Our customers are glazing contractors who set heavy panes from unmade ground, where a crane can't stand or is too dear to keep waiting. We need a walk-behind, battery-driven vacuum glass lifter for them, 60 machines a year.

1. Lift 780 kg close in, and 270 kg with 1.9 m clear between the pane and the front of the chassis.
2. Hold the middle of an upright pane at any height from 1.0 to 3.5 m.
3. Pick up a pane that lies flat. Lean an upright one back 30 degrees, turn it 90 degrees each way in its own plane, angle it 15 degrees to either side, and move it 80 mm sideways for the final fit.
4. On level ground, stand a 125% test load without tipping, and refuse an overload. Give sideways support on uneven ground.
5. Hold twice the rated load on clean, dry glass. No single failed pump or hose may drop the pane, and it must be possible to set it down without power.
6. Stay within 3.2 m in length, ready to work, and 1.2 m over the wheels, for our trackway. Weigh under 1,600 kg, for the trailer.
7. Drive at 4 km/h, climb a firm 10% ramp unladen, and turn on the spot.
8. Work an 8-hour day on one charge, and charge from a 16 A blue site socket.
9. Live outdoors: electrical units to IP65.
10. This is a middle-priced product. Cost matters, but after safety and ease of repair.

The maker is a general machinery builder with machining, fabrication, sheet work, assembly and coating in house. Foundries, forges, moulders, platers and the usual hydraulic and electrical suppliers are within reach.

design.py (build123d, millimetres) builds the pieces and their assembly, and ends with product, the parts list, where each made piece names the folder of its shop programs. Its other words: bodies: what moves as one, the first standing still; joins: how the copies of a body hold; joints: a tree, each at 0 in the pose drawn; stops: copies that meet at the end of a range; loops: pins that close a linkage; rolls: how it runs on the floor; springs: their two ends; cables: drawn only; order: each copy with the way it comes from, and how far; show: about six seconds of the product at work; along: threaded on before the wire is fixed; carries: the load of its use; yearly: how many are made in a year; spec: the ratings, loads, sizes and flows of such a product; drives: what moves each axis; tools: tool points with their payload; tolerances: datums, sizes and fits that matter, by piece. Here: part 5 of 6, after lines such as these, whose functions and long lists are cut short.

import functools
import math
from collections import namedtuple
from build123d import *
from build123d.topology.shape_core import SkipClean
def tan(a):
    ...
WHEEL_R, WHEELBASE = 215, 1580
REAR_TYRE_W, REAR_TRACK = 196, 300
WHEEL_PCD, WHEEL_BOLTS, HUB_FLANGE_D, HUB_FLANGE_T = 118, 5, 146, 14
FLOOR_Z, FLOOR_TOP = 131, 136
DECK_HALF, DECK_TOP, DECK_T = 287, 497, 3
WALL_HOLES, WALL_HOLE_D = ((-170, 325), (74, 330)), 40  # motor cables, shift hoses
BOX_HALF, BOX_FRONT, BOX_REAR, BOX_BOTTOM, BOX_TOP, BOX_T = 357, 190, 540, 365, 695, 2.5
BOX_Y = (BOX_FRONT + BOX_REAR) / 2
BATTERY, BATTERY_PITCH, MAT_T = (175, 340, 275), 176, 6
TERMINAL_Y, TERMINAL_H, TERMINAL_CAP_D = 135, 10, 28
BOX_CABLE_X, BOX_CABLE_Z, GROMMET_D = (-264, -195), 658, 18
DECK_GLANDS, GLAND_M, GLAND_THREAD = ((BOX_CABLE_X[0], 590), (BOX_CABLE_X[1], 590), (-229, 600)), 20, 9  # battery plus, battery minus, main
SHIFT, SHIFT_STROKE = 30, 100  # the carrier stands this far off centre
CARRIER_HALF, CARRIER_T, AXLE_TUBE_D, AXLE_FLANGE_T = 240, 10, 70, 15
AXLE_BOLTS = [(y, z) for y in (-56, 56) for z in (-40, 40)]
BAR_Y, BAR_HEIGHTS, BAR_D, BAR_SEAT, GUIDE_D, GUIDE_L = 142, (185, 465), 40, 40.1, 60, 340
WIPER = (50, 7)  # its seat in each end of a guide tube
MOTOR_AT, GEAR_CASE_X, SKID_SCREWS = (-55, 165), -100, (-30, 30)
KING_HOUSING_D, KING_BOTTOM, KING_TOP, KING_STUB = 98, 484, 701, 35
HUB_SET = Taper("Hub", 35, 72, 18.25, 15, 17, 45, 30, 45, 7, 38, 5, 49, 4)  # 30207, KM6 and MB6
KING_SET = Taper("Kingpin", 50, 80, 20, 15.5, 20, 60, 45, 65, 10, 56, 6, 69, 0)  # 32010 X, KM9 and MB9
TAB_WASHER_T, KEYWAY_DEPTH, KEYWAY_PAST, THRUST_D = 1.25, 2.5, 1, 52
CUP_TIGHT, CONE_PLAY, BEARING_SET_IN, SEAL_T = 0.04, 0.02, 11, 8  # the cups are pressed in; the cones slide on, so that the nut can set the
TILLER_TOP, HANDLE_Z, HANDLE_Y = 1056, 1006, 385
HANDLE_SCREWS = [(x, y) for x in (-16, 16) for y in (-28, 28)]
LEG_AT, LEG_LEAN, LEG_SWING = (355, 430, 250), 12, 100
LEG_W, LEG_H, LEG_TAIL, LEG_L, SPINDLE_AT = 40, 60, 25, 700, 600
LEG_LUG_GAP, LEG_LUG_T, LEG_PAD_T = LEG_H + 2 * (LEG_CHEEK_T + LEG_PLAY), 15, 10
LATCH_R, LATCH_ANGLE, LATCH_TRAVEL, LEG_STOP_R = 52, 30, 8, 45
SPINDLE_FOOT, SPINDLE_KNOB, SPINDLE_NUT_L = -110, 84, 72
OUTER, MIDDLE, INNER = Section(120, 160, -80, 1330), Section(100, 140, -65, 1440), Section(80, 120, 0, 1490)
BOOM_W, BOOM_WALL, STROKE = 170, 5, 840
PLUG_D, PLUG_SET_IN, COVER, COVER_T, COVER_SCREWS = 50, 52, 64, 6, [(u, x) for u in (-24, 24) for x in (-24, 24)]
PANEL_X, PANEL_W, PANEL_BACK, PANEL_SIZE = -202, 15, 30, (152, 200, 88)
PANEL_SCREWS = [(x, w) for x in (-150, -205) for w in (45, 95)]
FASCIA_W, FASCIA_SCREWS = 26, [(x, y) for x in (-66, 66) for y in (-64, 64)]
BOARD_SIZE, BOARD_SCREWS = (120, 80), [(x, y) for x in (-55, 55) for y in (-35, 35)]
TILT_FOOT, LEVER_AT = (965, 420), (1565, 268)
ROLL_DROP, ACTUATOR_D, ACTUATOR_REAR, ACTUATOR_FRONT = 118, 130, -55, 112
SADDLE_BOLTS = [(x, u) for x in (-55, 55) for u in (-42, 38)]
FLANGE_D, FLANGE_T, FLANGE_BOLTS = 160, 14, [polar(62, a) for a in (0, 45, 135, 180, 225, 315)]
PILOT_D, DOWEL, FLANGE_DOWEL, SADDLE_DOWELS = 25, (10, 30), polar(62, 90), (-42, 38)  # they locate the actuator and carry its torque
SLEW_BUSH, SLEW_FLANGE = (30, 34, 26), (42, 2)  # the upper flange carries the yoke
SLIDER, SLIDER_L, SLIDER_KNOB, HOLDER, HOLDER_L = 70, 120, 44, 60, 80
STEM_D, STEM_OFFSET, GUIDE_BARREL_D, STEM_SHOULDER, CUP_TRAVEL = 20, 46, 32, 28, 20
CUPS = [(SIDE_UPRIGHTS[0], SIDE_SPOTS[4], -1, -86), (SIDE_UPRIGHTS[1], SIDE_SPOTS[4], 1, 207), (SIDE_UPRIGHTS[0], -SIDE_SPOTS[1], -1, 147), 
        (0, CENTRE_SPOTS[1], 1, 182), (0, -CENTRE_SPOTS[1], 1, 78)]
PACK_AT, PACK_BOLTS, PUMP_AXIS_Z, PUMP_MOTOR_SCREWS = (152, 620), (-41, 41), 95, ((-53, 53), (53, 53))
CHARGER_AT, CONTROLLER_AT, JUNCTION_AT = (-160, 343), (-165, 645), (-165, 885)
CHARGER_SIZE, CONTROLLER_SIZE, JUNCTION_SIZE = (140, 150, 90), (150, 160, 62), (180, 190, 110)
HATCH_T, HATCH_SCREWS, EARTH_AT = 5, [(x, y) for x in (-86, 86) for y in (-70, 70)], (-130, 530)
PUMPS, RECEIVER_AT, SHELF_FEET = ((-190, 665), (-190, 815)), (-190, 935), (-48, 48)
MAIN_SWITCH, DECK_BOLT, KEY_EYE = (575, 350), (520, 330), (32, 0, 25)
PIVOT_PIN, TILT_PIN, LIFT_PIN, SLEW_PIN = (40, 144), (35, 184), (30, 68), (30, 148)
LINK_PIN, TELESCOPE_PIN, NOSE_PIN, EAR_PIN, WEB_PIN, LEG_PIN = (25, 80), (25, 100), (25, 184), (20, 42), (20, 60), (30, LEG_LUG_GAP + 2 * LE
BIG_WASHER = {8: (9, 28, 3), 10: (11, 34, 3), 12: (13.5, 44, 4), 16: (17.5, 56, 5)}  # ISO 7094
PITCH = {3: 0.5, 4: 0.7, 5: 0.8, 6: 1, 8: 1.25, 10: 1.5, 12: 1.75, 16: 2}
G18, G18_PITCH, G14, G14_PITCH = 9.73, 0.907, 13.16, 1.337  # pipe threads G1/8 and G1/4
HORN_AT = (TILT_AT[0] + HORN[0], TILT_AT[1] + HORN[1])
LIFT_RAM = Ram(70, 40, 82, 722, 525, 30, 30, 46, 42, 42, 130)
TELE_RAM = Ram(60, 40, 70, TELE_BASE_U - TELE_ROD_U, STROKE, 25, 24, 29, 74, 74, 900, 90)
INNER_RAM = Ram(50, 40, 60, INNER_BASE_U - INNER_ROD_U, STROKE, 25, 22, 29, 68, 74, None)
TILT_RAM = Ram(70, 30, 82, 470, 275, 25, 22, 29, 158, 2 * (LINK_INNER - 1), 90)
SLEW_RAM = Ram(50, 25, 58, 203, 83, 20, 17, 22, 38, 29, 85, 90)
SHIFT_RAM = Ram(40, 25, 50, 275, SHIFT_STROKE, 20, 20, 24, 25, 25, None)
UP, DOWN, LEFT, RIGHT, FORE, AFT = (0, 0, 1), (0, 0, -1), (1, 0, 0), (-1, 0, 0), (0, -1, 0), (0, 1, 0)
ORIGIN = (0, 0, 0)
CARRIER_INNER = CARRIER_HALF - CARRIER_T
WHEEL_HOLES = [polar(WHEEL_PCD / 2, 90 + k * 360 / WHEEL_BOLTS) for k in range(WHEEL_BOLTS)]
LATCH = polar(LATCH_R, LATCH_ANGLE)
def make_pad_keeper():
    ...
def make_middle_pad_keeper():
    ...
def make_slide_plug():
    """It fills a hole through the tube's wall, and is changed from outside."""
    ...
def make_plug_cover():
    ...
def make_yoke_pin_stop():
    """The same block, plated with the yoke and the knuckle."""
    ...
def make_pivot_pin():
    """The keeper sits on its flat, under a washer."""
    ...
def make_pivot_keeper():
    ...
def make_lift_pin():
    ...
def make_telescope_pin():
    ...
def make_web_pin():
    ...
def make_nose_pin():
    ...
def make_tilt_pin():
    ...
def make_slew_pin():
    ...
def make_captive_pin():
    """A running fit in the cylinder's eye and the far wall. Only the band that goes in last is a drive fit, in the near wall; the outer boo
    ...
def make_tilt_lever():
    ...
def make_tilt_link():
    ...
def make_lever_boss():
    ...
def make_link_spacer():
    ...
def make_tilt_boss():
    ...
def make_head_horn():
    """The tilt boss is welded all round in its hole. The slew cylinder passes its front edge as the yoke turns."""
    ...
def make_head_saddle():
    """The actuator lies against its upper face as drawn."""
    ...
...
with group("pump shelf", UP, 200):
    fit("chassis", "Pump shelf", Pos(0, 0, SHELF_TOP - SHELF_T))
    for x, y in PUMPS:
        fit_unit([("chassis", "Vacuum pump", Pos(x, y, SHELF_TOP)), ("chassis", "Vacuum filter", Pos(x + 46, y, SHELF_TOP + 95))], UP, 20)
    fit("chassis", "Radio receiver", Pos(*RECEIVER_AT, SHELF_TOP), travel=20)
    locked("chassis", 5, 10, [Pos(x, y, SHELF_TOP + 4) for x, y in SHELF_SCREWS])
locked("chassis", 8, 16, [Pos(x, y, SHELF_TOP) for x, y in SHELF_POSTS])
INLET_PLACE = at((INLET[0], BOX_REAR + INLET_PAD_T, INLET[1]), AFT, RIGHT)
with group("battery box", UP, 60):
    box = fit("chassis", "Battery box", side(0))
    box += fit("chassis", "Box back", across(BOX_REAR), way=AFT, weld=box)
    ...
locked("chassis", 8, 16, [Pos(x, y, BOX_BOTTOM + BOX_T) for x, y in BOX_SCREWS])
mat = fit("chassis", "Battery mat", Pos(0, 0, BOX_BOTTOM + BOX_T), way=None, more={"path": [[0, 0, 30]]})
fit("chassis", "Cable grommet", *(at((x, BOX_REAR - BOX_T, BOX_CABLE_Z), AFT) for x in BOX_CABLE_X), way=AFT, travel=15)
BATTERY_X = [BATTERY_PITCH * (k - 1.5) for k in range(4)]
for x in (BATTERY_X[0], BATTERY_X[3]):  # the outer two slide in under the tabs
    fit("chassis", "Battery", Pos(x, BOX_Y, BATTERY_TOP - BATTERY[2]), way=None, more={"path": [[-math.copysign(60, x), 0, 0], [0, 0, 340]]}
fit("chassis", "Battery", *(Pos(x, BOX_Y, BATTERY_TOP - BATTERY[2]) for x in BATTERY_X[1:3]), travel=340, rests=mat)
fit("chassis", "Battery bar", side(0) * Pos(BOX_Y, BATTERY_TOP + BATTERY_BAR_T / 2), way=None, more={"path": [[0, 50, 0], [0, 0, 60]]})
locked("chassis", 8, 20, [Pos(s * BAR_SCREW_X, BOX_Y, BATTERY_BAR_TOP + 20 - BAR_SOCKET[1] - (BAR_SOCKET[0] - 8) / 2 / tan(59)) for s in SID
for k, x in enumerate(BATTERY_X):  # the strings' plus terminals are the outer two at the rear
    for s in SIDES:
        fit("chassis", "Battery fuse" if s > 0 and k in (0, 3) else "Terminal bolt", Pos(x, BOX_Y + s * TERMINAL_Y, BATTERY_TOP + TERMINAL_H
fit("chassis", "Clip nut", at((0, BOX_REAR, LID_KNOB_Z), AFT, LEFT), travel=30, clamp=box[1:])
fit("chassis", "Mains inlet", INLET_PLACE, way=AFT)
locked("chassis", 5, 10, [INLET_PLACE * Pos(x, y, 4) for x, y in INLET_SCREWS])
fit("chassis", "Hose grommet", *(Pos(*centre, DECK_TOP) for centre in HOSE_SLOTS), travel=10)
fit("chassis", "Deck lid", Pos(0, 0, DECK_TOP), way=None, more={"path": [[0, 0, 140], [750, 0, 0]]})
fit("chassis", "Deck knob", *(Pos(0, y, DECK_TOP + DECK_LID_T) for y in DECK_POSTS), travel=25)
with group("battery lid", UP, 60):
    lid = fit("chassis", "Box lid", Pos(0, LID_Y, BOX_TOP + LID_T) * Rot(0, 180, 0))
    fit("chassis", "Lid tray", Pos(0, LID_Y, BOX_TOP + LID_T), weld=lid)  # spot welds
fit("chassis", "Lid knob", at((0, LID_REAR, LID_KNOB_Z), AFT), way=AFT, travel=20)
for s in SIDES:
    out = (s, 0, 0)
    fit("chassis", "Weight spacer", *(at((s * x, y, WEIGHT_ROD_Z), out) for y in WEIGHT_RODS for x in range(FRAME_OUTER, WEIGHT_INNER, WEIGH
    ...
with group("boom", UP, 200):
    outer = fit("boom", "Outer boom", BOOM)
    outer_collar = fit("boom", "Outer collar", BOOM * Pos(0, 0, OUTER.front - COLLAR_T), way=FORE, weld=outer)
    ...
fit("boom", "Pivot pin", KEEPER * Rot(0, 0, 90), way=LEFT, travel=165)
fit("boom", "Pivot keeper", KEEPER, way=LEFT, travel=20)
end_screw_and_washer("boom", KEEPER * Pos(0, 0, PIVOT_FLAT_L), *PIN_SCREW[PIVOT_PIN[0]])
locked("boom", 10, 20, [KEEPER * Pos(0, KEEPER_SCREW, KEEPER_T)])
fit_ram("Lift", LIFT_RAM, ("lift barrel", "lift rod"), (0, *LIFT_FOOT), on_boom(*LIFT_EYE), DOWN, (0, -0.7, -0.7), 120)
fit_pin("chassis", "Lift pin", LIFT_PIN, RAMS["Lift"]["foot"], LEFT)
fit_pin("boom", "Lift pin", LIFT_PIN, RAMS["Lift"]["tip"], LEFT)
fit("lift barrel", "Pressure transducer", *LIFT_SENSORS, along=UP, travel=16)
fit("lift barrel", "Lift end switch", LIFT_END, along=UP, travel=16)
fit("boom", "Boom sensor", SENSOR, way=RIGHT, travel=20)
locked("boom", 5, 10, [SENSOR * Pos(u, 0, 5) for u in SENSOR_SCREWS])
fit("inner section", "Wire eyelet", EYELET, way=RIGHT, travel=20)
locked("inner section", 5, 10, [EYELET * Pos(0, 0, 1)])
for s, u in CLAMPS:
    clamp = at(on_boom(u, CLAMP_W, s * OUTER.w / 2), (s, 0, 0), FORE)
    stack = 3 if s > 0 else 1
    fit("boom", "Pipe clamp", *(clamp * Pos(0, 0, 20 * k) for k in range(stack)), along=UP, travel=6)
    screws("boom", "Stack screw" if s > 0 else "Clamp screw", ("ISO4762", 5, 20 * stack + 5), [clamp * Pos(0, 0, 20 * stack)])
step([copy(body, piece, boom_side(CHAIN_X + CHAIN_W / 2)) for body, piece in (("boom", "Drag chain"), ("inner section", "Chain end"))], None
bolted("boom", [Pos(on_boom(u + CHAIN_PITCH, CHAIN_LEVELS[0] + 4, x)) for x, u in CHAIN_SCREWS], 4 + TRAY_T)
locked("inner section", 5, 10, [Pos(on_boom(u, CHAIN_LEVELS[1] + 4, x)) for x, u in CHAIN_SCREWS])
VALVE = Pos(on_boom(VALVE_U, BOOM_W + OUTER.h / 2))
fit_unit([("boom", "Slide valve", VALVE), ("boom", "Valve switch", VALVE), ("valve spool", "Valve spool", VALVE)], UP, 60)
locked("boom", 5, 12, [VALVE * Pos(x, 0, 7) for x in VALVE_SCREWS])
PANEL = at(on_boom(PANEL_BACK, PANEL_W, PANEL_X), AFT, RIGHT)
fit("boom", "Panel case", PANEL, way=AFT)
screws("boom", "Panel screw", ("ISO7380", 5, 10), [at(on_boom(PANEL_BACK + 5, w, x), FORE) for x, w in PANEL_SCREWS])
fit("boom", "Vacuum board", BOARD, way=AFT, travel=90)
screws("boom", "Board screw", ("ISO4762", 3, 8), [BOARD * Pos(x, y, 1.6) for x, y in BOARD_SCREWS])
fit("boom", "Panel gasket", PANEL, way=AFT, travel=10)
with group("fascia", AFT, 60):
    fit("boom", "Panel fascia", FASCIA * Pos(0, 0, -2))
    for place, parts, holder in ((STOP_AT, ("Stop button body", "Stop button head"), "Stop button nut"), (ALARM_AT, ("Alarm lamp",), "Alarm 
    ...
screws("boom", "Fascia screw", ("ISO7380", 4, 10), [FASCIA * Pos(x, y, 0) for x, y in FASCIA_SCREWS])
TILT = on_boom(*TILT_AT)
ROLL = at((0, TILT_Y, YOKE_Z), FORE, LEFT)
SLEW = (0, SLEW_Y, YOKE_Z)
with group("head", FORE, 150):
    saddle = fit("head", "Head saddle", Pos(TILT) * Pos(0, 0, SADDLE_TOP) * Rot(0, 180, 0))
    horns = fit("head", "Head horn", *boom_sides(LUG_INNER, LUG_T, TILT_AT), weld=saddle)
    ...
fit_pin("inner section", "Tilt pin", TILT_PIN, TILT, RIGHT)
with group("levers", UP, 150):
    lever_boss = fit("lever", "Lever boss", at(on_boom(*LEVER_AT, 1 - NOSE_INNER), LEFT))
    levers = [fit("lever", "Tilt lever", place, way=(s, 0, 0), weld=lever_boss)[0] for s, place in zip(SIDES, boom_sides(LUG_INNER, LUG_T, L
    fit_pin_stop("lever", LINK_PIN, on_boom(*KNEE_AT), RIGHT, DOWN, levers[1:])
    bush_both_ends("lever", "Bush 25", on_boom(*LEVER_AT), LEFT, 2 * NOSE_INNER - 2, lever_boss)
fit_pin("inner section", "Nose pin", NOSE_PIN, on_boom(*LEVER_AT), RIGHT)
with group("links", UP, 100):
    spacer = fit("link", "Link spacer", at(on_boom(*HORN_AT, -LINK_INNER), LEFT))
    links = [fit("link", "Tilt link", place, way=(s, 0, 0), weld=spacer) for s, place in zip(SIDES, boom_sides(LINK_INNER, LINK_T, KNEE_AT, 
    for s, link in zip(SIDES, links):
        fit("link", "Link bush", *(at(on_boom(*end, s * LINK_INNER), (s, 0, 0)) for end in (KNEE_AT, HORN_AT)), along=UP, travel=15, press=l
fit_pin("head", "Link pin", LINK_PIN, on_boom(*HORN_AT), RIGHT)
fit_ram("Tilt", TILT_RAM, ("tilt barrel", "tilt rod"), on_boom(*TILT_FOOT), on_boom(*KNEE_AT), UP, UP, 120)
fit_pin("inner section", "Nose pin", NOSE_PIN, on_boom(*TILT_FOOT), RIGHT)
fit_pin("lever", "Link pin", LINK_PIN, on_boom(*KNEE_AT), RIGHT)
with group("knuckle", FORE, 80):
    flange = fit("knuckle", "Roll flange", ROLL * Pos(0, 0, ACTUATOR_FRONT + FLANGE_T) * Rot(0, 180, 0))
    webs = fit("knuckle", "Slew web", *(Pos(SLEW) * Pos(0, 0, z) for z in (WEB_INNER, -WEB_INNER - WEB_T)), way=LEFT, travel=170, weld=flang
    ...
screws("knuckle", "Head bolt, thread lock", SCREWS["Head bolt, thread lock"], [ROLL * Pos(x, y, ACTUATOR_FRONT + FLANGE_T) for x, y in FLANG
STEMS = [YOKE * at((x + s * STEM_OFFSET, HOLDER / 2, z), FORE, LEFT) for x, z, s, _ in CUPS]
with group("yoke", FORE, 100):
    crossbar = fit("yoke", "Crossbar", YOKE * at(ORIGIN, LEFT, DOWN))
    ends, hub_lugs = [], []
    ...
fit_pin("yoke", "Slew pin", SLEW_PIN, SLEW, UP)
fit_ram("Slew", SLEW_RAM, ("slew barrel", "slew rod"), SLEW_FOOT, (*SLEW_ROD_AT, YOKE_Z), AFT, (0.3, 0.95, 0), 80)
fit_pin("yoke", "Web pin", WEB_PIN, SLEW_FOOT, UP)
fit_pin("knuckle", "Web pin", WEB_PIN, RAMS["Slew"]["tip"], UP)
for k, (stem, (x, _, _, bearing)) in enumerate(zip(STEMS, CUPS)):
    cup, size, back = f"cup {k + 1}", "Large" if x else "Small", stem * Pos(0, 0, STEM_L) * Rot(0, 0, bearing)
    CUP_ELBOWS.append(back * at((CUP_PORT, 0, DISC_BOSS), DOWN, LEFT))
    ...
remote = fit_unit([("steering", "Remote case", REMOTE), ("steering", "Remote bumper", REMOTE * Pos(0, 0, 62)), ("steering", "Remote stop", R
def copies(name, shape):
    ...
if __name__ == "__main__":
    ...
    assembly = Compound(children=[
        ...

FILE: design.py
        *copies("Pad keeper", make_pad_keeper()),  # Pad keeper
        *copies("Middle pad keeper", make_middle_pad_keeper()),  # Middle pad keeper
        *copies("Slide plug", make_slide_plug()),  # Slide plug
        *copies("Plug cover", make_plug_cover()),  # Plug cover
        *copies("Captive pin", make_captive_pin()),  # Captive pin
        *copies("First telescope cylinder barrel", ram_barrel(TELE_RAM)),  # First telescope cylinder barrel
        *copies("First telescope cylinder rod", ram_rod(TELE_RAM)),  # First telescope cylinder rod
        *copies("Telescope pin", make_telescope_pin()),  # Telescope pin
        *copies("Pivot pin", make_pivot_pin()),  # Pivot pin
        *copies("Pivot keeper", make_pivot_keeper()),  # Pivot keeper
        *copies("Lift cylinder barrel", ram_barrel(LIFT_RAM)),  # Lift cylinder barrel
        *copies("Lift cylinder rod", ram_rod(LIFT_RAM)),  # Lift cylinder rod
        *copies("Pressure transducer", make_pressure_transducer()),  # Pressure transducer
        *copies("Lift end switch", make_lift_end_switch()),  # Lift end switch
        *copies("Boom sensor", make_boom_sensor()),  # Boom sensor
        *copies("Wire eyelet", crimp_eye()),  # Wire eyelet
        *copies("Lift pin", make_lift_pin()),  # Lift pin
        *copies("Pipe clamp", make_pipe_clamp()),  # Pipe clamp
        *copies("Clamp screw", screw(*SCREWS["Clamp screw"])),  # Clamp screw
        *copies("Stack screw", screw(*SCREWS["Stack screw"])),  # Stack screw
        *copies("Drag chain", make_drag_chain()),  # Drag chain
        *copies("Chain end", make_chain_end()),  # Chain end
        *copies("Slide valve", make_slide_valve()),  # Slide valve
        *copies("Valve switch", make_valve_switch()),  # Valve switch
        *copies("Valve spool", make_valve_spool()),  # Valve spool
        *copies("Screw M5x12, thread lock", screw(*SCREWS["Screw M5x12, thread lock"])),  # Screw M5x12, thread lock
        *copies("Panel case", make_panel_case()),  # Panel case
        *copies("Panel screw", screw(*SCREWS["Panel screw"])),  # Panel screw
        *copies("Vacuum board", make_vacuum_board()),  # Vacuum board
        *copies("Board screw", screw(*SCREWS["Board screw"])),  # Board screw
        *copies("Panel gasket", make_panel_gasket()),  # Panel gasket
        *copies("Panel fascia", make_panel_fascia()),  # Panel fascia
        *copies("Stop button body", make_stop_body()),  # Stop button body
        *copies("Stop button head", make_stop_head()),  # Stop button head
        *copies("Stop button nut", make_panel_nut()),  # Stop button nut
        *copies("Alarm lamp", make_alarm_lamp()),  # Alarm lamp
        *copies("Alarm nut", make_panel_nut()),  # Alarm nut
        *copies("Battery meter", make_battery_meter()),  # Battery meter
        *copies("Meter ring", make_meter_ring()),  # Meter ring
        *copies("Vacuum switch", make_vacuum_switch()),  # Vacuum switch
        *copies("Switch clip", make_switch_clip()),  # Switch clip
        *copies("Stop button contacts", make_stop_contacts()),  # Stop button contacts
        *copies("Fascia screw", screw(*SCREWS["Fascia screw"])),  # Fascia screw
        *copies("Head saddle", make_head_saddle()),  # Head saddle
        *copies("Head horn", make_head_horn()),  # Head horn
        *copies("Tilt boss", make_tilt_boss()),  # Tilt boss
        *copies("Bush 35", bush(*BUSHES["Bush 35"])),  # Bush 35
        *copies("Dowel pin", make_dowel_pin()),  # Dowel pin
        *copies("Rotary actuator", make_rotary_actuator()),  # Rotary actuator
        *copies("Actuator shaft", make_actuator_shaft()),  # Actuator shaft
        *copies("Tilt sensor", make_tilt_sensor()),  # Tilt sensor
        *copies("Head bolt, thread lock", screw(*SCREWS["Head bolt, thread lock"])),  # Head bolt, thread lock
        *copies("Tilt pin", make_tilt_pin()),  # Tilt pin
        *copies("Lever boss", make_lever_boss()),  # Lever boss
        *copies("Tilt lever", make_tilt_lever()),  # Tilt lever
        *copies("Bush 25", bush(*BUSHES["Bush 25"])),  # Bush 25
        *copies("Nose pin", make_nose_pin()),  # Nose pin
        *copies("Link spacer", make_link_spacer()),  # Link spacer
        *copies("Tilt link", make_tilt_link()),  # Tilt link
        *copies("Link bush", bush(*BUSHES["Link bush"])),  # Link bush
        *copies("Tilt cylinder barrel", ram_barrel(TILT_RAM)),  # Tilt cylinder barrel
        *copies("Tilt cylinder rod", ram_rod(TILT_RAM)),  # Tilt cylinder rod
        *copies("Roll flange", make_roll_flange()),  # Roll flange
        *copies("Slew web", make_slew_web()),  # Slew web
        *copies("Slew boss", make_slew_boss()),  # Slew boss
        *copies("Yoke pin stop", make_yoke_pin_stop()),  # Yoke pin stop
        *copies("Slew bush", make_slew_bush()),  # Slew bush
        *copies("Crossbar", make_crossbar()),  # Crossbar
        *copies("Centre upright", make_centre_upright()),  # Centre upright
        *copies("Hub lug", make_hub_lug()),  # Hub lug
        *copies("Hub cross", make_hub_cross()),  # Hub cross
        *copies("Yoke ear", make_yoke_ear()),  # Yoke ear
        *copies("Crossbar sleeve", make_crossbar_sleeve()),  # Crossbar sleeve
        *copies("Knob boss", make_knob_boss()),  # Knob boss
        *copies("Side upright", make_side_upright()),  # Side upright
        *copies("Clamp knob", make_clamp_knob()),  # Clamp knob
        *copies("Holder sleeve", make_holder_sleeve()),  # Holder sleeve
        *copies("Stem barrel", make_stem_barrel()),  # Stem barrel
        *copies("Upright plug", make_upright_plug()),  # Upright plug
        *copies("Screw M6x6, thread lock", screw(*SCREWS["Screw M6x6, thread lock"])),  # Screw M6x6, thread lock
        *copies("Crossbar plug", make_crossbar_plug()),  # Crossbar plug
        *copies("Vacuum manifold", make_vacuum_manifold()),  # Vacuum manifold
        *copies("Manifold screw", screw(*SCREWS["Manifold screw"])),  # Manifold screw
        *copies("Slew pin", make_slew_pin()),  # Slew pin
        *copies("Slew cylinder barrel", ram_barrel(SLEW_RAM)),  # Slew cylinder barrel
        *copies("Slew cylinder rod", ram_rod(SLEW_RAM)),  # Slew cylinder rod
        *copies("Web pin", make_web_pin()),  # Web pin
        *copies("Large cup disc", make_large_cup_disc()),  # Large cup disc
        *copies("Large cup pad", make_large_cup_pad()),  # Large cup pad
        *copies("Cup stem", make_cup_stem()),  # Cup stem
        *copies("Bonded seal", make_bonded_seal()),  # Bonded seal
        *copies("Cup screw, thread lock", screw(*SCREWS["Cup screw, thread lock"])),  # Cup screw, thread lock
        *copies("Cup spring", make_cup_spring()),  # Cup spring
        *copies("Small cup disc", make_small_cup_disc()),  # Small cup disc
        *copies("Small cup pad", make_small_cup_pad()),  # Small cup pad
        *copies("Remote case", make_remote_case()),  # Remote case
        *copies("Remote bumper", make_remote_bumper()),  # Remote bumper
        *copies("Remote stop", make_remote_stop()),  # Remote stop
    ])


# ---------------------------------------------------------------- the product

ORANGE, RED, ZINC, BLACK = "#f7870a paint", "#c8121f paint", "zinc steel", "black plastic"
S355, S235 = "structural steel S355", "mild steel S235"
JOURNALS = {"Pivot pin": PIVOT_PIN, "Lift pin": LIFT_PIN, "Link pin": LINK_PIN, "Nose pin": NOSE_PIN, "Tilt pin": TILT_PIN, "Slew pin": SLEW_PIN, "Web pin": WEB_PIN}


def made(material, finish, *names):
    return {name: {"folder": name.lower().replace(" ", "_"), "material": material, "finish": finish} for name in names}


def thread(d, start, end, male=False, pitch=None):
    return {"male": male, "d": d, "pitch": pitch or PITCH[d], "from": list(start), "to": list(end)}


def tap_from(d, start, way, depth, **more):
    return thread(d, start, Vector(start) + Vector(way) * depth, **more)


def bought(what, *parts):
    """The parts of one bought unit: name, material, finish, grams and threads."""
    return {name: {"bought": what, "material": material, "finish": finish, "grams": grams, **({"threads": threads} if threads else {})} for name, material, finish, grams, *threads in parts}


OIL_BAR, OUTSTROKE_BAR, TELESCOPE_PUSH = 200, 125, 24500  # right out, the telescopes' rods buckle at 103 and 81 kN


def ram_parts(name, ram, barrel_kg, rod_kg):
    what = f"hydraulic cylinder {ram.bore}/{ram.rod} x {ram.stroke}, {ram.closed} closed, eyes with PTFE-lined bushes for {ram.pin} mm pins, {OIL_BAR} bar, with double load-holding valve"
    what += " in its base" * (not ram.valve) + f" that yields to a push at {TELESCOPE_PUSH / (math.pi * ram.bore**2 / 4) * 10:.0f} bar" * (ram.stroke == STROKE)
    what += f", rod end and eye {ram.rod_w} wide" * (ram is TILT_RAM)
    what += " and regenerates on the outstroke, fed through its hollow rod" * (ram is TELE_RAM)
    what += " with a lowering screw, a G1/4 gauge port on each side of the piston and an M12x1 port for an end switch" * (ram is LIFT_RAM)
    ports = [*(tap_from(G14, port, RIGHT, 14, pitch=G14_PITCH) for port in TRANSDUCERS), tap_from(12, END_SWITCH, FORE, END_SWITCH_THREAD + END_SWITCH_SETBACK, pitch=1)] if ram is LIFT_RAM else []
    return bought(what, (f"{name} cylinder barrel", "steel", "#a9adb0 paint", round(1000 * barrel_kg), *ports), (f"{name} cylinder rod", "steel, hard chromed", "chrome", round(1000 * rod_kg)))


def taper_parts(taper, bearing, size, cup, cone, nut_grams, tab_grams):
    name = taper.name
    return {**bought(f"taper roller bearing {bearing}, {taper.bore} x {taper.od} x {taper.t}", (f"{name} bearing cup", "bearing steel 100Cr6", "ground steel", cup), (f"{name} bearing cone", "bearing steel 100Cr6", "ground steel", cone)),
            **bought(f"slotted shaft nut KM{size}, M{taper.thread}x1.5", (f"{name} nut", "steel", "blackened steel", nut_grams, thread(taper.thread, ORIGIN, (0, 0, taper.nut_t), pitch=1.5))),
            **bought(f"tab washer MB{size}, {taper.thread} x {taper.tabs_d} x {TAB_WASHER_T}, DIN 5406", (f"{name} tab washer", "steel", "blackened steel", tab_grams)),
            **bought(f"rotary shaft seal {taper.seal} x {taper.od} x {SEAL_T}, type A, nbr", (f"{name} seal", "rubber NBR", "black rubber", 30))}


PIECES = {
    **made(S355, ORANGE, "Floor plate", "Spine", "Mast", "Front wall", "Frame plate", "Neck bottom", "Neck top", "Kingpin housing", "Stop pin", "Rear lug", "Weight rod", "Mast cap", "Pivot boss", "Mast lug", "Deck post",
           "Guide cheek", "Guide tube", "Cylinder ear", "Box tab", "Leg pad", "Lower leg lug", "Upper leg lug", "Carrier side", "Carrier bar", "Tiller plate", "Tiller block", "Tiller stay", "Handle plate",
           "Leg tube", "Leg sector", "Leg washer", "Spindle nut", "Leg end", "Roller axle", "Outer boom", "Outer collar", "Boom end", "Boom cheek", "Boom lug", "Rod lug", "Lifting lug", "Panel bracket",
           "Middle boom", "Middle collar", "Barrel lug", "Inner boom", "Bulkhead", "Nose plate", "Chain bracket", "Head saddle", "Head horn", "Tilt boss", "Lever boss", "Tilt lever", "Link spacer", "Tilt link",
           "Leg frame", "Tub side", "Outer doubler", "Middle doubler", "Lug doubler", "Hose duct", "Hose bracket", "Pin stop", "Pad keeper", "Plug cover"),
    **made(S235, ORANGE, "Left deck side", "Right deck side", "Vacuum chamber", "Chamber floor", "Chamber roof", "Deck lid", "Battery box", "Box back", "Box end", "Box lid", "Lid tray",
           "Front guard", "Mudguard", "Skid plate", "Remote cradle", "Chain tray", "Weight spacer", "Dust cover", "Deck tail", "Deck corner", "Inlet pad", "Charger hatch"),
    **made(S235, RED, "Counterweight"),
    **made(S355, "#2b2b2d paint", "Fork crown", "Kingpin", "Fork plate", "Rear axle", "Fork end"),
    **made(S235, ZINC, "Foot guard", "Pump shelf", "Battery bar"),
    **made(S355, ZINC, "Rear hub", "Hub washer", "Pivot keeper", "Roll flange", "Slew web", "Slew boss", "Crossbar", "Centre upright", "Side upright", "Hub cross", "Hub lug", "Crossbar sleeve", "Holder sleeve", "Knob boss", "Stem barrel", "Yoke ear", "Yoke pin stop"),
    **made("alloy steel 42CrMo4", ZINC, "Ear pin", "Leg pin", "Captive pin", "Telescope pin", "Cup stem"),
    **made("alloy steel 42CrMo4", "chrome", "Guide bar", *JOURNALS),
    **made("stainless steel 304", "stainless steel", "Cup spring", "Bottom shim", "Rear shim", "Puck shim"),
    **made("acetal (POM)", "white plastic", "Leg roller", "Slide plug", "Bottom pad", "Rear pad", "Slide puck", "Seam puck"),
    **made("aluminium 6061-T6", "aluminium", "Large cup disc", "Small cup disc"),
    **made("aluminium 5052-H32", "#c4c7ca paint", "Panel fascia"),
    **made("rubber EPDM", "#858b94 rubber", "Large cup pad", "Small cup pad"),
    **made("rubber EPDM", "black rubber", "Battery mat"),
    **made("FR4", "green", "Vacuum board"),
    **made(S355, ORANGE, "Middle pad keeper"),
    **{name: {"bought": f"{standard} M{m}x{length}", "finish": ZINC} for name, (standard, m, length) in SCREWS.items()},
    **{f"Nut M{m}": {"bought": f"ISO7040 M{m}", "finish": ZINC} for m in NYLON_NUTS},
    **{f"Washer M{m}": {"bought": f"extra large washer ISO 7094 M{m}", "material": "steel", "finish": ZINC} for m in BIG_WASHER},
    **{name: {"bought": "wrapped composite bush %g x %g x %g" % size, "material": "mild steel strip with sintered bronze and PTFE lining", "finish": "tin-plated steel"} for name, size in BUSHES.items()},
    **bought("flanged composite bush %g x %g x %g, flange %g" % (*SLEW_BUSH, SLEW_FLANGE[0]), ("Slew bush", "mild steel strip with sintered bronze and PTFE lining", "tin-plated steel", 46)),
    **bought("hardened dowel pin %g m6 x %g, steel, ISO 8734" % DOWEL, ("Dowel pin", "hardened steel, 60 HRC", "ground steel", 18.5)),
    **bought("screw plug DIN908 G1/8, steel, hexagon socket 5, with a captive NBR seal", ("Drain plug", "mild steel S235", ZINC, 7, thread(G18, ORIGIN, (0, 0, -8), True, G18_PITCH))),
    **taper_parts(HUB_SET, "30207", 6, 106, 214, 43, 8), **taper_parts(KING_SET, "32010 X", 9, 130, 240, 120, 15),
    **bought("V-ring seal VA-100, for shafts of 98 to 103, NBR", ("Kingpin V-ring", "rubber NBR", "black rubber", 12)),
    **bought("press-in rod wiper %g x %g x %g/10, polyurethane lip in a steel case" % (BAR_D, *WIPER), ("Bar wiper", "TPU", "black rubber", 14)),

    **bought("hub cap 72 with a ribbed NBR seat", ("Hub cap", "steel", ZINC, 80)),
    **bought("clip-on U-nut M6 for sheet of 2 to 3 mm", ("Clip nut", "spring steel", ZINC, 6, tap_from(6, (0, 0, -BOX_T), DOWN, 6))),
    **bought("crimp ring terminal M5, 1.5-2.5 mm2", ("Earth lug", "tinned copper", "tin", 1)),
    **bought("bonded seal M10", ("Bonded seal", "steel with NBR lip", "brass", 1)),
    **bought("star knob 50, DIN 6336, M10x30 stud with thrust point", ("Clamp knob", "pa6, glass-filled, steel stud", BLACK, 60, thread(10, ORIGIN, (0, 0, THRUST_POINT - CLAMP_STUD), True))),
    **bought("star knob 40, M8x16 stud, DIN 6336", ("Deck knob", "pa6, glass-filled, steel stud", BLACK, 30, thread(8, ORIGIN, (0, 0, -16), True))),
    **bought("star knob 32, M6x12 stud, DIN 6336", ("Lid knob", "pa6, glass-filled, steel stud", BLACK, 15, thread(6, ORIGIN, (0, 0, -12), True))),
    **bought("disc handwheel 80, M16 threaded bush, thread lock", ("Spindle knob", "pa6, glass-filled, steel bush", BLACK, 150, thread(16, ORIGIN, (0, 0, 22)))),
    **bought("levelling foot M16 x 210, class 8.8, steel base 50 that tilts 15 deg", ("Leg spindle", "steel", ZINC, 380, thread(16, (0, 0, SPINDLE_FOOT + 6), (0, 0, SPINDLE_KNOB + 22), True))),
    **bought(f"index plunger M16x1.5, thread {LEG_LUG_T} long, pin 10, travel 8, with rest position", ("Latch body", "steel", ZINC, 25, thread(16, ORIGIN, (0, 0, -LEG_LUG_T), True, 1.5)), ("Latch plunger", "steel pin with a pa6 knob", "black", 38)),
    **bought("ribbed tube end plug for tube 60 x 60 x 3-5", ("Crossbar plug", "polyethylene", BLACK, 20)),
    **bought("ribbed tube end plug for tube 50 x 50 x 3-5", ("Upright plug", "polyethylene", BLACK, 15)),
    **bought("push-in elbow G1/8, 8 mm tube, swivelling", ("Hose elbow", "brass", "nickel", 14, thread(G18, ORIGIN, (0, 0, -6), True, G18_PITCH))),
    **bought("push-in manifold, six ports for 8 mm tube, the three spare ones plugged, with quick coupling", ("Vacuum manifold", "aluminium", "aluminium", 70)),
    **bought("stacking twin pipe clamp, 10 mm, for an M5 screw", ("Pipe clamp", "polypropylene", BLACK, 25)),
    **ram_parts("Lift", LIFT_RAM, 10.2, 6.8), **ram_parts("First telescope", TELE_RAM, 9.4, 8.3), **ram_parts("Second telescope", INNER_RAM, 9.5, 9.5),
    **ram_parts("Tilt", TILT_RAM, 7.2, 3.6), **ram_parts("Slew", SLEW_RAM, 1.9, 1.3), **ram_parts("Shift", SHIFT_RAM, 2, 1.3),
    **bought("pressure transducer 0-250 bar, G1/4, 4-20 mA, IP67, with angled M12 plug", ("Pressure transducer", "stainless steel", "stainless steel", 70, tap_from(G14, ORIGIN, DOWN, 12, male=True, pitch=G14_PITCH))),
    **bought("draw-wire length sensor 3 m with inclinometer, 24 V, CAN, IP67", ("Boom sensor", "aluminium and pa6", BLACK, 450)),
    **bought("inductive end switch M12x1, flush, range 1.5 mm, 500 bar, 24 V, PNP NC, IP68, with angled M12 plug", ("Lift end switch", "stainless steel", "stainless steel", 45, tap_from(12, ORIGIN, DOWN, END_SWITCH_THREAD, male=True, pitch=1))),
    **bought("inclinometer 360 deg, 24 V, CAN, IP67", ("Tilt sensor", "pa6", BLACK, 60)),
    **bought("crimp eyelet M5 for 1 mm wire rope", ("Wire eyelet", "stainless steel", "stainless steel", 2)),
    **bought(f"helical hydraulic rotary actuator 180 deg, 1600 N m at {OIL_BAR} bar, with moment bearings, pilot, dowel holes and double load-holding valve",
             ("Rotary actuator", "ductile iron", "#3a3d40 paint", 11000, *(tap_from(12, (x, FOOT_H, u), FORE, 23) for x, u in SADDLE_BOLTS)),
             ("Actuator shaft", "steel", ZINC, 6000, *(tap_from(12, (x, y, ACTUATOR_FRONT), DOWN, SHAFT_FLANGE_T) for x, y in FLANGE_BOLTS))),
    **bought("transaxle 460 N m: separately excited DC motor 24 V 2 kW 3000 rpm, 4800 with a weak field, helical gearbox 80:1 with bevel differential, spring-applied brake 12 N m on the motor",
             ("Transaxle", "cast aluminium and steel", "#2b2b2d paint", 19000, *(tap_from(12, (s * CARRIER_INNER, y, z), (-s, 0, 0), AXLE_FLANGE_T) for s in SIDES for y, z in AXLE_BOLTS),
              *(tap_from(8, (GEAR_CASE_X, y, 107 - WHEEL_R), UP, 18) for y in SKID_SCREWS)),
             ("Drive motor", "steel and copper", "#1c1c1e paint", 16000), ("Drive brake", "steel", ZINC, 2200),
             ("Half shaft", "steel", ZINC, 4000, *(tap_from(12, (x, y, 0), DOWN, HUB_FLANGE_T) for x, y in WHEEL_HOLES))),
    # The tyres are drawn round, at their loaded radius: unladen, the front ones are 443 across and the rear ones 432
    **bought("wheel 240/50-8, foam-filled turf tyre on a steel rim, 1100 kg", ("Front rim", "steel", "#b9bcbf paint", 3200), ("Front tyre", "rubber", "black rubber", 17000)),
    **bought("wheel 17 x 8.00-8, foam-filled turf tyre on a steel rim, 800 kg", ("Rear rim", "steel", "#b9bcbf paint", 2800), ("Rear tyre", "rubber", "black rubber", 14000)),
    **bought("tiller head 24 V with twin throttle, belly button, speed switch and horn", ("Tiller head", "pa6, glass-filled", BLACK, 2200, *(tap_from(8, (x, y, 0), UP, 16) for x, y in HANDLE_SCREWS)),
             ("Belly button", "pa6", "#e01830 plastic", 90), ("Throttle wing", "pa6", "#f7a21a plastic", 30)),
    **bought("radio remote control, six proportional paddles, two speeds, emergency stop button, the load limiter's yellow and red lamps, buzzer and override button, own battery", ("Remote case", "pa6", "#222326 plastic", 1500), ("Remote bumper", "TPU", "#1d49b5 plastic", 90), ("Remote stop", "pa6", "red plastic", 15)),
    **bought("drag chain 36 x 80, pitch 56, radius 108, 39 links with end brackets", ("Drag chain", "pa6, glass-filled", BLACK, 2550), ("Chain end", "pa6, glass-filled", BLACK, 50)),
    **bought("open grommet for an 18 mm hole in 2.5 mm sheet, EPDM", ("Cable grommet", "rubber EPDM", "black rubber", 2)),
    **bought("open grommet for a 20 mm hole in 6 mm plate, EPDM", ("Tiller grommet", "rubber EPDM", "black rubber", 2)),
    **bought("open grommet for a 40 mm hole in 8 mm plate, EPDM", ("Wall grommet", "rubber EPDM", "black rubber", 5)),
    **bought("open grommet for a 60 mm hole in 8 mm plate, EPDM", ("Mast grommet", "rubber EPDM", "black rubber", 8)),
    **bought("open grommet for a 30 mm hole in 12 mm plate, EPDM", ("Nose grommet", "rubber EPDM", "black rubber", 5)),
    **bought("cable gland M20x1.5, for cables of 6 to 12, IP68, with sealing ring", ("Cable gland", "pa6, black", BLACK, 11, tap_from(GLAND_M, ORIGIN, DOWN, GLAND_THREAD, male=True, pitch=1.5))),
    **bought("gland lock nut M20x1.5", ("Gland nut", "pa6, black", BLACK, 2, tap_from(GLAND_M, ORIGIN, UP, 6, pitch=1.5))),
    **bought("push-on terminal boot for a battery switch of 43, three cable outlets, EPDM", ("Switch boot", "rubber EPDM", "black rubber", 14)),
    **bought("oval grommet for a 56 x 30 slot in 2 mm sheet, EPDM", ("Hose grommet", "rubber EPDM", "black rubber", 3)),
    **bought("double 3/2 vacuum slide valve G1/4 with detent, safety pin, a gauge port on the cups' side of each way, and a position switch with 2 NC forced contacts, IP67",
             ("Slide valve", "aluminium", "aluminium", 450), ("Valve switch", "PBT", BLACK, 30), ("Valve spool", "stainless steel with a ball knob", "black", 120)),
    **bought("enclosure 152 x 200 x 88, IP65, with gasket, brass inserts, vent and glands", ("Panel case", "ASA", "#7d8186 plastic", 600, *(tap_from(3, (x, FASCIA_W + y, BOARD_Z), DOWN, 9) for x, y in BOARD_SCREWS),
             *(tap_from(4, (x, FASCIA_W + y, PANEL_SIZE[2]), DOWN, 12) for x, y in FASCIA_SCREWS), *(tap_from(5, (PANEL_X - x, w - PANEL_W, 0), UP, 7) for x, w in PANEL_SCREWS)),
             ("Panel gasket", "rubber EPDM", "black rubber", 3)),
    **bought("emergency stop button 22 mm, 40 mm head, yellow collar, twist release, 2 NC of 10 A", ("Stop button body", "pa6", "yellow plastic", 14, thread(22, ORIGIN, (0, 0, -13), True, 1.5)), ("Stop button head", "pa6", "red plastic", 14),
             ("Stop button nut", "pa6", "grey plastic", 4, thread(22, (0, 0, -2), (0, 0, -8), pitch=1.5)), ("Stop button contacts", "pa6", "grey plastic", 28)),
    **bought("flashing lamp with piezo buzzer 22 mm, 24 V 0.5 W, works down to 3 V at 4 mA, yellow", ("Alarm lamp", "PC", "yellow plastic", 20, thread(22, ORIGIN, (0, 0, -14), True, 1.5)), ("Alarm nut", "pa6", BLACK, 4, thread(22, (0, 0, -2), (0, 0, -8), pitch=1.5))),
    **bought("battery discharge meter 52 mm, 24 V", ("Battery meter", "ABS", BLACK, 70, thread(52, ORIGIN, (0, 0, -36), True, 1.5)), ("Meter ring", "ABS", BLACK, 8, thread(52, (0, 0, -2), (0, 0, -9), pitch=1.5))),
    **bought("digital vacuum switch with gauge, 0 to -1 bar, 24 V, two PNP outputs", ("Vacuum switch", "PBT", "#d9dbdc plastic", 45)),
    **bought("panel mounting clip for a 30 x 24 switch", ("Switch clip", "PBT", BLACK, 4)),
    **bought("AGM battery 12 V 134 Ah, one of four for 24 V 268 Ah", ("Battery", "lead in ABS", "#3b3e42 plastic", 41000, *(tap_from(8, (0, s * TERMINAL_Y, BATTERY[2] + TERMINAL_H), DOWN, 14) for s in SIDES))),
    **bought("terminal fuse 150 A 58 V with M8 stud and insulating cap", ("Battery fuse", "copper and ceramic in a pa6 cap", "red plastic", 90, thread(8, ORIGIN, (0, 0, -10), True))),
    **bought("terminal bolt M8 with insulating cap", ("Terminal bolt", "tinned brass in a pa6 cap", BLACK, 20, thread(8, ORIGIN, (0, 0, -10), True))),
    **bought(f"hydraulic power pack: DC motor 24 V 2 kW with start solenoid, gear pump 5 l/min, relief valve {OIL_BAR} bar, 8 l tank, return filter, emergency hand pump of 6 cm3 with its lever",
             ("Power pack", "aluminium block, steel tank, oil", "#b4b7ba paint", 13000, *(tap_from(10, (x, 0, 0), UP, 20) for x in PACK_BOLTS),
              *(tap_from(6, (x, -35, PUMP_AXIS_Z + z), AFT, 14) for x, z in PUMP_MOTOR_SCREWS), tap_from(20, FILTER_AT, DOWN, 14, pitch=1.5), tap_from(HAND_PUMP_M, HAND_PUMP_AT, DOWN, 28, pitch=2),
              *(tap_from(5, place, RIGHT, 8) for place in LEVER_CLIPS)),
             ("Hand pump", "steel", ZINC, 750, tap_from(HAND_PUMP_M, ORIGIN, DOWN, 24, male=True, pitch=2)), ("Pump lever", "steel", "#c8121f paint", 380), ("Pump motor", "steel and copper", "#1c1c1e paint", 8000), ("Oil filter", "steel", "#1d49b5 paint", 700, tap_from(20, ORIGIN, DOWN, 12, male=True, pitch=1.5))),
    **bought("spring clip for 18 mm tube, with M5 stud", ("Lever clip", "pa6, steel stud", BLACK, 5, tap_from(5, ORIGIN, DOWN, 6, male=True))),
    **bought(f"load-sensing valve block with bypass compensator and seven pressure-compensated proportional 4/3 valves 24 V 30 W with push pins for use by hand, port reliefs of {OUTSTROKE_BAR} bar on the outstroke of the second telescope, tilt and side shift",
             ("Valve block", "aluminium and steel", "aluminium", 12500)),
    **bought("battery charger 110-230 V to 24 V 30 A, IP65, fused, with drive interlock", ("Charger", "aluminium", "#2b6cb8 paint", 2800)),
    **bought("traction controller 24 V 200 A with field and brake outputs, IP65, booted studs", ("Traction controller", "aluminium and pa6", BLACK, 1500)),
    **bought("junction box IP65 with main contactor 24 V 250 A, fuses 200 A, 125 A, 15 A and 10 A, a separate covered charge terminal with a 40 A fuse, and a controller with load limiter, slope sensor, two CAN ports, four 4-20 mA inputs, switch inputs and sixteen PWM outputs of 2 A", ("Junction box", "glass-filled polyester", "grey plastic", 2400)),
    **bought("diaphragm vacuum pump 24 V 60 W, 30 l/min, on rubber mounts, with filter and non-return valve", ("Vacuum pump", "aluminium and steel", "#55595e paint", 1700), ("Vacuum filter", "PC", "clear", 60)),
    **bought("radio receiver 24 V with CAN output and a stop relay", ("Radio receiver", "pa6", "#222326 plastic", 700)),
    **bought("battery main switch 24 V 250 A with removable key, IP67", ("Main switch", "PBT", BLACK, 180), ("Switch key", "pa6", "red plastic", 12)),
    **bought("CEE mains inlet 16 A, surface mounted, angled, IP66/67, with locking cap", ("Mains inlet", "pa6", "#1560b0 plastic", 250)),
}
PIECES["Spindle nut"]["threads"] = [tap_from(16, (0, 0, SPINDLE_NUT_L / 2), DOWN, 30)]


def hinge(name, on, moves, centre, axis, span=None, **more):
    return {"name": name, "type": "hinge", "on": on, "moves": moves, "at": list(centre), "axis": list(axis), **({"range": list(span)} if span else {}), **more}


def slide(name, on, moves, centre, axis, span, **more):
    return {**hinge(name, on, moves, centre, axis, span, **more), "type": "slide"}


def ram_span(name):
    out, stroke = RAMS[name]["out"], RAMS[name]["ram"].stroke
    return round(-out, 3), round(stroke - out, 3)


def ram_pair(name):
    return [f"{name} cylinder barrel-1", f"{name} cylinder rod-1"]


def swinging_ram(name, on, axis, span):
    ram, low = RAMS[name], name.lower()
    return [hinge(f"{low} cylinder swing", on, f"{low} barrel", ram["foot"], axis, span), slide(f"{low} cylinder stroke", f"{low} barrel", f"{low} rod", ram["tip"], way_of(ram["place"], LEFT), ram_span(name))]


SPINDLE_SPAN = (-(SPINDLE_KNOB - SPINDLE_NUT_L / 2) * 180, (-SPINDLE_FOOT - 6 - SPINDLE_NUT_L / 2) * 180)
JOINTS = [
    slide("side shift", "chassis", "axle", (SHIFT, BAR_Y, BAR_HEIGHTS[0]), LEFT, ram_span("Shift")),
    *(hinge(f"{HAND[s]} drive wheel", "axle", f"{HAND[s]} front wheel", point(FRONT_HUBS[s], 0, 0, 0), LEFT) for s in SIDES),
    hinge("steering", "chassis", "steering", (0, WHEELBASE, KING_BOTTOM), UP, (-90, 90), holds_by="hand"),
    *(hinge(f"{HAND[s]} rear wheel", "steering", f"{HAND[s]} rear wheel", (s * REAR_TRACK / 2, WHEELBASE, WHEEL_R), LEFT) for s in SIDES),
    hinge("lift", "chassis", "boom", on_boom(0, 0), RIGHT, (-13, 56)),
    slide("telescope 1", "boom", "middle section", on_boom(OUTER.front, BOOM_W), FORE, (0, STROKE)),
    slide("telescope 2", "middle section", "inner section", on_boom(MIDDLE.front, BOOM_W), FORE, (0, STROKE)),
    hinge("tilt", "inner section", "head", TILT, RIGHT, (-86, 42)),
    hinge("rotation", "head", "knuckle", point(ROLL, 0, 0, ACTUATOR_FRONT), FORE, (-90, 90)),
    hinge("slew", "knuckle", "yoke", SLEW, UP, (-20, 20)),
    hinge("lever swing", "inner section", "lever", on_boom(*LEVER_AT), RIGHT, (-70, 50)),
    hinge("link swing", "head", "link", on_boom(*HORN_AT), RIGHT, (-40, 80)),
    *swinging_ram("Lift", "chassis", RIGHT, (-15, 46)), *swinging_ram("Tilt", "inner section", RIGHT, (-10, 2)), *swinging_ram("Slew", "yoke", UP, (-12, 12)),
    *(slide(f"cup {k + 1} spring", "yoke", f"cup {k + 1}", point(stem, 0, 0, HOLDER), AFT, (0, CUP_TRAVEL)) for k, stem in enumerate(STEMS)),
    slide("vacuum valve", "boom", "valve spool", point(VALVE, 0, 0, 28), AFT, (0, VALVE_TRAVEL), holds_by=["Slide valve-1", "Valve spool-1"]),
]
STOPS = [
    *({"joint": joint, "at": end, "between": ram_pair(name)} for joint, name in (("side shift", "Shift"), ("telescope 1", "First telescope"), ("telescope 2", "Second telescope")) for end in ram_span(name)),
    *({"joint": "steering", "at": end, "between": crown + steer_stop} for end in (-90, 90)),
    *({"joint": "vacuum valve", "at": end, "between": ["Slide valve-1", "Valve spool-1"]} for end in (0, VALVE_TRAVEL)),
]

for k in range(1, len(CUPS) + 1):
    keeper = next(name for name in BODIES[f"cup {k}"] if name.startswith("Washer"))
    STOPS += [{"joint": f"cup {k} spring", "at": end, "between": [part, f"Stem barrel-{k}"]} for end, part in ((0, keeper), (CUP_TRAVEL, f"Cup stem-{k}"))]
for k, s in enumerate(SIDES, 1):
    hand, leg = HAND[s], LEGS[s]
    latch = [f"Latch body-{k}", f"Latch plunger-{k}"]
    JOINTS += [
        slide(f"{hand} latch", "chassis", f"{hand} latch", point(leg, s * LATCH[0], LATCH[1], LEG_LUG_GAP / 2), way_of(leg), (0, LATCH_TRAVEL), holds_by=latch),
        hinge(f"{hand} leg", "chassis", f"{hand} leg", point(leg, 0, 0, 0), way_of(leg, (0, 0, -s)), (0, LEG_SWING), after={f"{hand} latch": LATCH_TRAVEL}, holds_by=[latch[1], f"Leg sector-{k}"]),
        hinge(f"{hand} roller", f"{hand} leg", f"{hand} roller", point(leg, 0, LEG_L + 40, 0), AFT),
        {**hinge(f"{hand} spindle", f"{hand} leg", f"{hand} spindle", point(SPINDLES[s], 0, 0, 0), way_of(SPINDLES[s]), SPINDLE_SPAN), "type": "screw", "pitch": PITCH[16]},
    ]
    STOPS += [{"joint": f"{hand} latch", "at": end, "between": latch} for end in (0, LATCH_TRAVEL)]
    STOPS += [{"joint": f"{hand} leg", "at": end, "between": [f"Leg tube-{k}", stop]} for end, stop in zip((0, LEG_SWING), leg_stops[s])]


def via(body, place, way):
    return [[body, [round(v, 2) for v in Vector(place)], [round(v, 4) for v in Vector(way).normalized()]]]


def run(body, r, *corners):
    """Straight runs on one body, with corners of radius r."""
    corners = [Vector(c) for c in corners]
    runs = [b - a for a, b in zip(corners, corners[1:])]
    spots = [(corners[0], runs[0])]
    for corner, before, after in zip(corners[1:], runs, runs[1:]):
        back = r * tan(before.get_angle(after) / 2)
        spots += [(corner - before.normalized() * back, before), (corner + after.normalized() * back, after)]
    spots.append((corners[-1], runs[-1]))
    return [via(body, *spot)[0] for last, spot in zip([None, *spots], spots) if last is None or (spot[0] - last[0]).dot(last[1].normalized()) > 1.5]


def cable(d, finish, *stretches):
    CABLES.append({"d": d, "finish": finish, "through": [spot for stretch in stretches for spot in stretch]})


def fixed(d, finish, *corners, body="chassis"):
    cable(d, finish, run(body, 3.1 * d, *corners))


def on_mast(x, y, z):
    return point(MAST, x, y, z)


def on_ram(name, x, y, z):
    return point(RAMS[name]["place"] * Rot(RAMS[name]["ram"].turn, 0, 0), x, y, z)


def elbow_mouth(place, out=0):
    return point(place, ELBOW_REACH + out, 0, ELBOW_H)


# Supply rails
#   24 V battery rail: four AGM blocks, two in series and two such strings, 268 Ah; a fuse of 150 A on each string's plus terminal, 35 mm2 cable, main switch 250 A, then the junction box with the main contactor.
#   24 V traction, behind the contactor, fuse 200 A: traction controller 200 A; two 35 mm2 cables to the drive motor (2 kW, 105 A rated); its field, 8 A, and its brake, 1.5 A, by the brake lead.
#     The drive lead brings it throttle, speed switch, belly button, the charger's lock and the limiter's creep signal from the junction box.
#   24 V oil pump, behind the contactor, fuse 125 A: start solenoid on the pump motor (2 kW, 110 A), two 35 mm2 cables.
#   24 V control, fuse 15 A: radio receiver, by its CAN lead; tiller head (throttle, belly button, horn), by the tiller cable; and the controller in the junction box.
#     Fourteen of its outputs work the seven valves (1.3 A a coil) by the two valve looms, and one the start solenoid (1.5 A) by the solenoid lead, whenever a valve is open.
#     The telescope's paddle runs the first stage out and then the second, and draws them in the other way round.
#   Load limiter, in that controller: the two transducers on the lift cylinder's side of its holding valve, and that cylinder's end switch, by their leads; the boom's length and angle sensor, by its lead and the panel cable;
#     the head's tilt sensor, by its lead through the drag chain to the boom sensor; and the controller's own slope sensor.
#     From these it works out load and reach at all times, and on level ground allows 780 kg with the boom in, falling to 270 kg with it out: under four fifths of what tips the machine. On a slope it allows less, by the same share.
#     The end switch stops the lowering with the piston 5 off its floor, so that the oil always carries the load. While it is made, or the pressure is under the empty boom's, the boom only rises or draws in.
#     At 90% it warns. At 100%, or without a signal, the boom draws in, and lowers at the slow speed while the remote's override button is held. With the boom out it holds the drive to 0.15 m/s.
#     With a fifth of the charge left it stops raising and running out, and keeps the rest for the vacuum pumps.
#     Without power, the hand pump and the valves' push pins draw the boom in and work the head, and the screw on the lift's holding valve lets the boom down.
#   24 V vacuum, ahead of the contactor, fuse 10 A: the vacuum board, by the panel cable, 18 x 1 mm2. Each circuit has its own 5 A fuse, vacuum switch and MOSFET; its pump (2.5 A) is fed back through the panel cable.
#     On the board the supply, the pumps, the vacuum switches, the valve's contacts, the meter and the alarm each have a kind of plug of their own.
#     The vacuum switches and gauges read the cups' side of the slide valve. Each circuit has its own contact in the valve's switch, by its own lead: with the valve drawn back, pumps and alarm rest; a broken lead counts as a pane held.
#     The alarm and the battery meter have a third fuse. With the valve in, the alarm sounds unless both switches report vacuum; if its supply fails, a 1 F capacitor on the board sounds it for five minutes.
#     That capacitor can sound it 12 s after the key is turned, and is full after 30; the controller frees the boom after 15.
#   Mains, 110 to 230 V: inlet to charger, 3 x 1.5 mm2, gripped by a gland at each end and in the deck; the earth goes on to a screw of its own in the floor.
#     The charger gives 30 A through the 40 A fuse in the junction box and the charge lead, 35 mm2, to the battery's side of the main switch: it charges with the key out, and locks out the drive.
#   Stop: both contacts of the panel button, in series with the receiver's stop relay, drop the main contactor: drive and oil pump stop, valves and brake close. Vacuum pumps, gauges and alarm stay on.
CABLES = []
SHEATH, PLUS, STEEL_PIPE, CIRCUITS = "black rubber", "#b01820 plastic", "zinc steel", ("#c8202c plastic", "#1d49b5 plastic")
HOSE_D, HOSE_R, AIR_D, POWER_D, FERRULE_L = 10, 31, 8, 11, 35
PAST_COVER = OUTER.w / 2 + COVER_T + 14

# Batteries, main switch and the equipment bay
front_y, rear_y, level, cap = BOX_Y - TERMINAL_Y, BOX_Y + TERMINAL_Y, BOX_CABLE_Z, TERMINAL_CAP_D / 2
for k, y in ((0, front_y), (2, front_y), (1, rear_y)):
    fixed(POWER_D, SHEATH, (BATTERY_X[k] + cap, y, level), (BATTERY_X[k + 1] - cap, y, level))
fixed(POWER_D, PLUS, (BATTERY_X[0], rear_y - cap, level), (BATTERY_X[0], rear_y - 55, level), (BATTERY_X[3], rear_y - 55, level), (BATTERY_X[3], rear_y - cap, level))
JUNCTION_TOP, JUNCTION_FRONT, JUNCTION_REAR = FLOOR_TOP + JUNCTION_SIZE[2], JUNCTION_AT[1] - JUNCTION_SIZE[1] / 2, JUNCTION_AT[1] + JUNCTION_SIZE[1] / 2
stud_x, studs_y = 53 - DECK_HALF, (MAIN_SWITCH[0] + 11, MAIN_SWITCH[0] - 11)
plus_gland, minus_gland, mains_gland = DECK_GLANDS
fixed(POWER_D, SHEATH, (BOX_CABLE_X[0], rear_y + cap, level), (*plus_gland, level), (*plus_gland, 465), (stud_x, studs_y[0], 400), (stud_x, studs_y[0], MAIN_SWITCH[1] + 5))
fixed(POWER_D, PLUS, (stud_x, studs_y[0], MAIN_SWITCH[1] - 5), (stud_x, studs_y[0], 304), (stud_x, 850, 304), (stud_x, 850, JUNCTION_TOP))  # charge lead, from the battery's side of the switch
fixed(POWER_D, PLUS, (stud_x, studs_y[1], MAIN_SWITCH[1] - 5), (stud_x, studs_y[1], 290), (stud_x, 830, 290), (stud_x, 830, JUNCTION_TOP))
fixed(POWER_D, SHEATH, (BATTERY_X[1] - cap, rear_y, level), (BOX_CABLE_X[1], rear_y, level), (*minus_gland, level), (*minus_gland, 290), (BOX_CABLE_X[1], 830, 290), (BOX_CABLE_X[1], 830, JUNCTION_TOP))
stud_z, stud_y = FLOOR_TOP + CONTROLLER_SIZE[2] + 8, CONTROLLER_AT[1] + 55
for k, colour in enumerate((PLUS, SHEATH)):
    x = CONTROLLER_AT[0] - 48 + 32 * k
    fixed(POWER_D, colour, (x, JUNCTION_FRONT, stud_z), (x, stud_y + 8, stud_z))
    x, (hole_x, hole_z), terminal = x + 64, WALL_HOLES[0], point(MOTOR, 20 - 40 * k, 90, MOTOR_X[1] - MOTOR_X[0] - 20)
    cable(POWER_D, colour, run("chassis", 34, (x, stud_y - 8, stud_z), (x, 540, stud_z), (hole_x - 6 + 12 * k, 330, hole_z - 4), (hole_x - 6 + 12 * k, 200, hole_z - 4)),
          run("axle", 34, (-130, 60 - 14 * k, 500), (-60, 20 - 14 * k, 525), (terminal[0], terminal[1], 525), terminal))
    x, y = -94 + 14 * k, PACK_AT[1] - 143 + 16 * k
    fixed(POWER_D, colour, (x, 810, JUNCTION_TOP), (x, 810, 334), (x, y, 334), (PACK_AT[0] - 24, y, 334))
brake = point(MOTOR, 0, 58, MOTOR_X[1] - MOTOR_X[0] + 24)
cable(6, SHEATH, run("chassis", 19, (-180, CONTROLLER_AT[1] - CONTROLLER_SIZE[1] / 2, 180), (-180, 520, 180), (-175, 470, 282), (hole_x, 400, 300), (hole_x, 330, hole_z + 8), (hole_x, 200, hole_z + 8)),
      run("axle", 19, (-130, 72, 510), (-60, 34, 538), (brake[0], brake[1], 538), brake))
fixed(9, SHEATH, (-100, CHARGER_REAR, 205), (-100, JUNCTION_FRONT, 205))  # charger to the charge fuse and battery minus
fixed(8, SHEATH, (-140, JUNCTION_FRONT, 165), (-140, CONTROLLER_AT[1] + CONTROLLER_SIZE[1] / 2, 165))  # drive lead
solenoid = point(PUMP_MOTOR, -15, 91, 80)
fixed(6, SHEATH, (-85, JUNCTION_FRONT, 230), (-85, 750, 230), (-85, 700, solenoid[2]), (-85, *solenoid[1:]), solenoid)  # solenoid lead
gland, lead = point(CHARGER, *CHARGER_GLAND, CHARGER_SIZE[2] + GLAND_H), point(INLET_PLACE, 0, 32 + GLAND_H, 33)
cable(9, SHEATH, run("chassis", 45, lead, (*lead[:2], 690), (-235, 590, 772), (-150, 606, 772), (-150, 606, 690), (*mains_gland, 600), (*mains_gland, 465), (-212, 596, 410), (-212, 596, 290), (*gland[:2], 290), gland))
fixed(4, "#b5c21c plastic", *((EARTH_AT[0], y, z) for y, z in ((CHARGER_REAR, 160), (480, 160), (498, FLOOR_TOP + 3), (EARTH_AT[1] - 18, FLOOR_TOP + 3))))
for s in SIDES:
    fixed(8, SHEATH, (-100 - 5 * s, 935, JUNCTION_TOP), (-100 - 5 * s, 935, 436), *([(-50, 960, 436), (80, 960, 436)] if s > 0 else [(-80, 895, 436)]), (s * 80, 665, 436))
fixed(8, SHEATH, (RECEIVER_AT[0] + 70, 915, 350), (-92, 915, 350), (-92, 915, JUNCTION_TOP))
for x, y in PUMPS:
    fixed(6, SHEATH, (x - 30, y + 31, 365), (x - 30, y + 62, 365), (-107, y + 62, 365), *([(-107, y + 62, 285), (-107, 830, 285)] if y < JUNCTION_FRONT else []), (-107, max(y + 62, 830), JUNCTION_TOP))

# Tiller, panel, the key's cord and the remote's shoulder strap
cable(12, SHEATH, run("steering", 37, point(HANDLE, 0, 0, 28), point(HANDLE, 0, 0, -45), point(KING, 0, 262, HANDLE_Z - 45), point(KING, 0, 192, 770)),
      run("chassis", 37, (120, 1740, 702), (205, 1660, 702), (130, 1400, 702), (114, 1095, 702), (114, 1095, 348), (114, 1019, 348), (-150, 1019, 348), (-150, 1019, 200), (-150, JUNCTION_REAR, 200)))
cable(14, SHEATH, run("boom", 44, point(PANEL, *PANEL_GLAND, 70), point(PANEL, *PANEL_GLAND, 160), point(PANEL, PANEL_GLAND[0], -140, 160)),
      run("chassis", 44, (-175, 1380, 712), (-114, 1200, 712), (-114, 1095, 712), (-114, 1095, 170), (-114, JUNCTION_REAR, 170)))
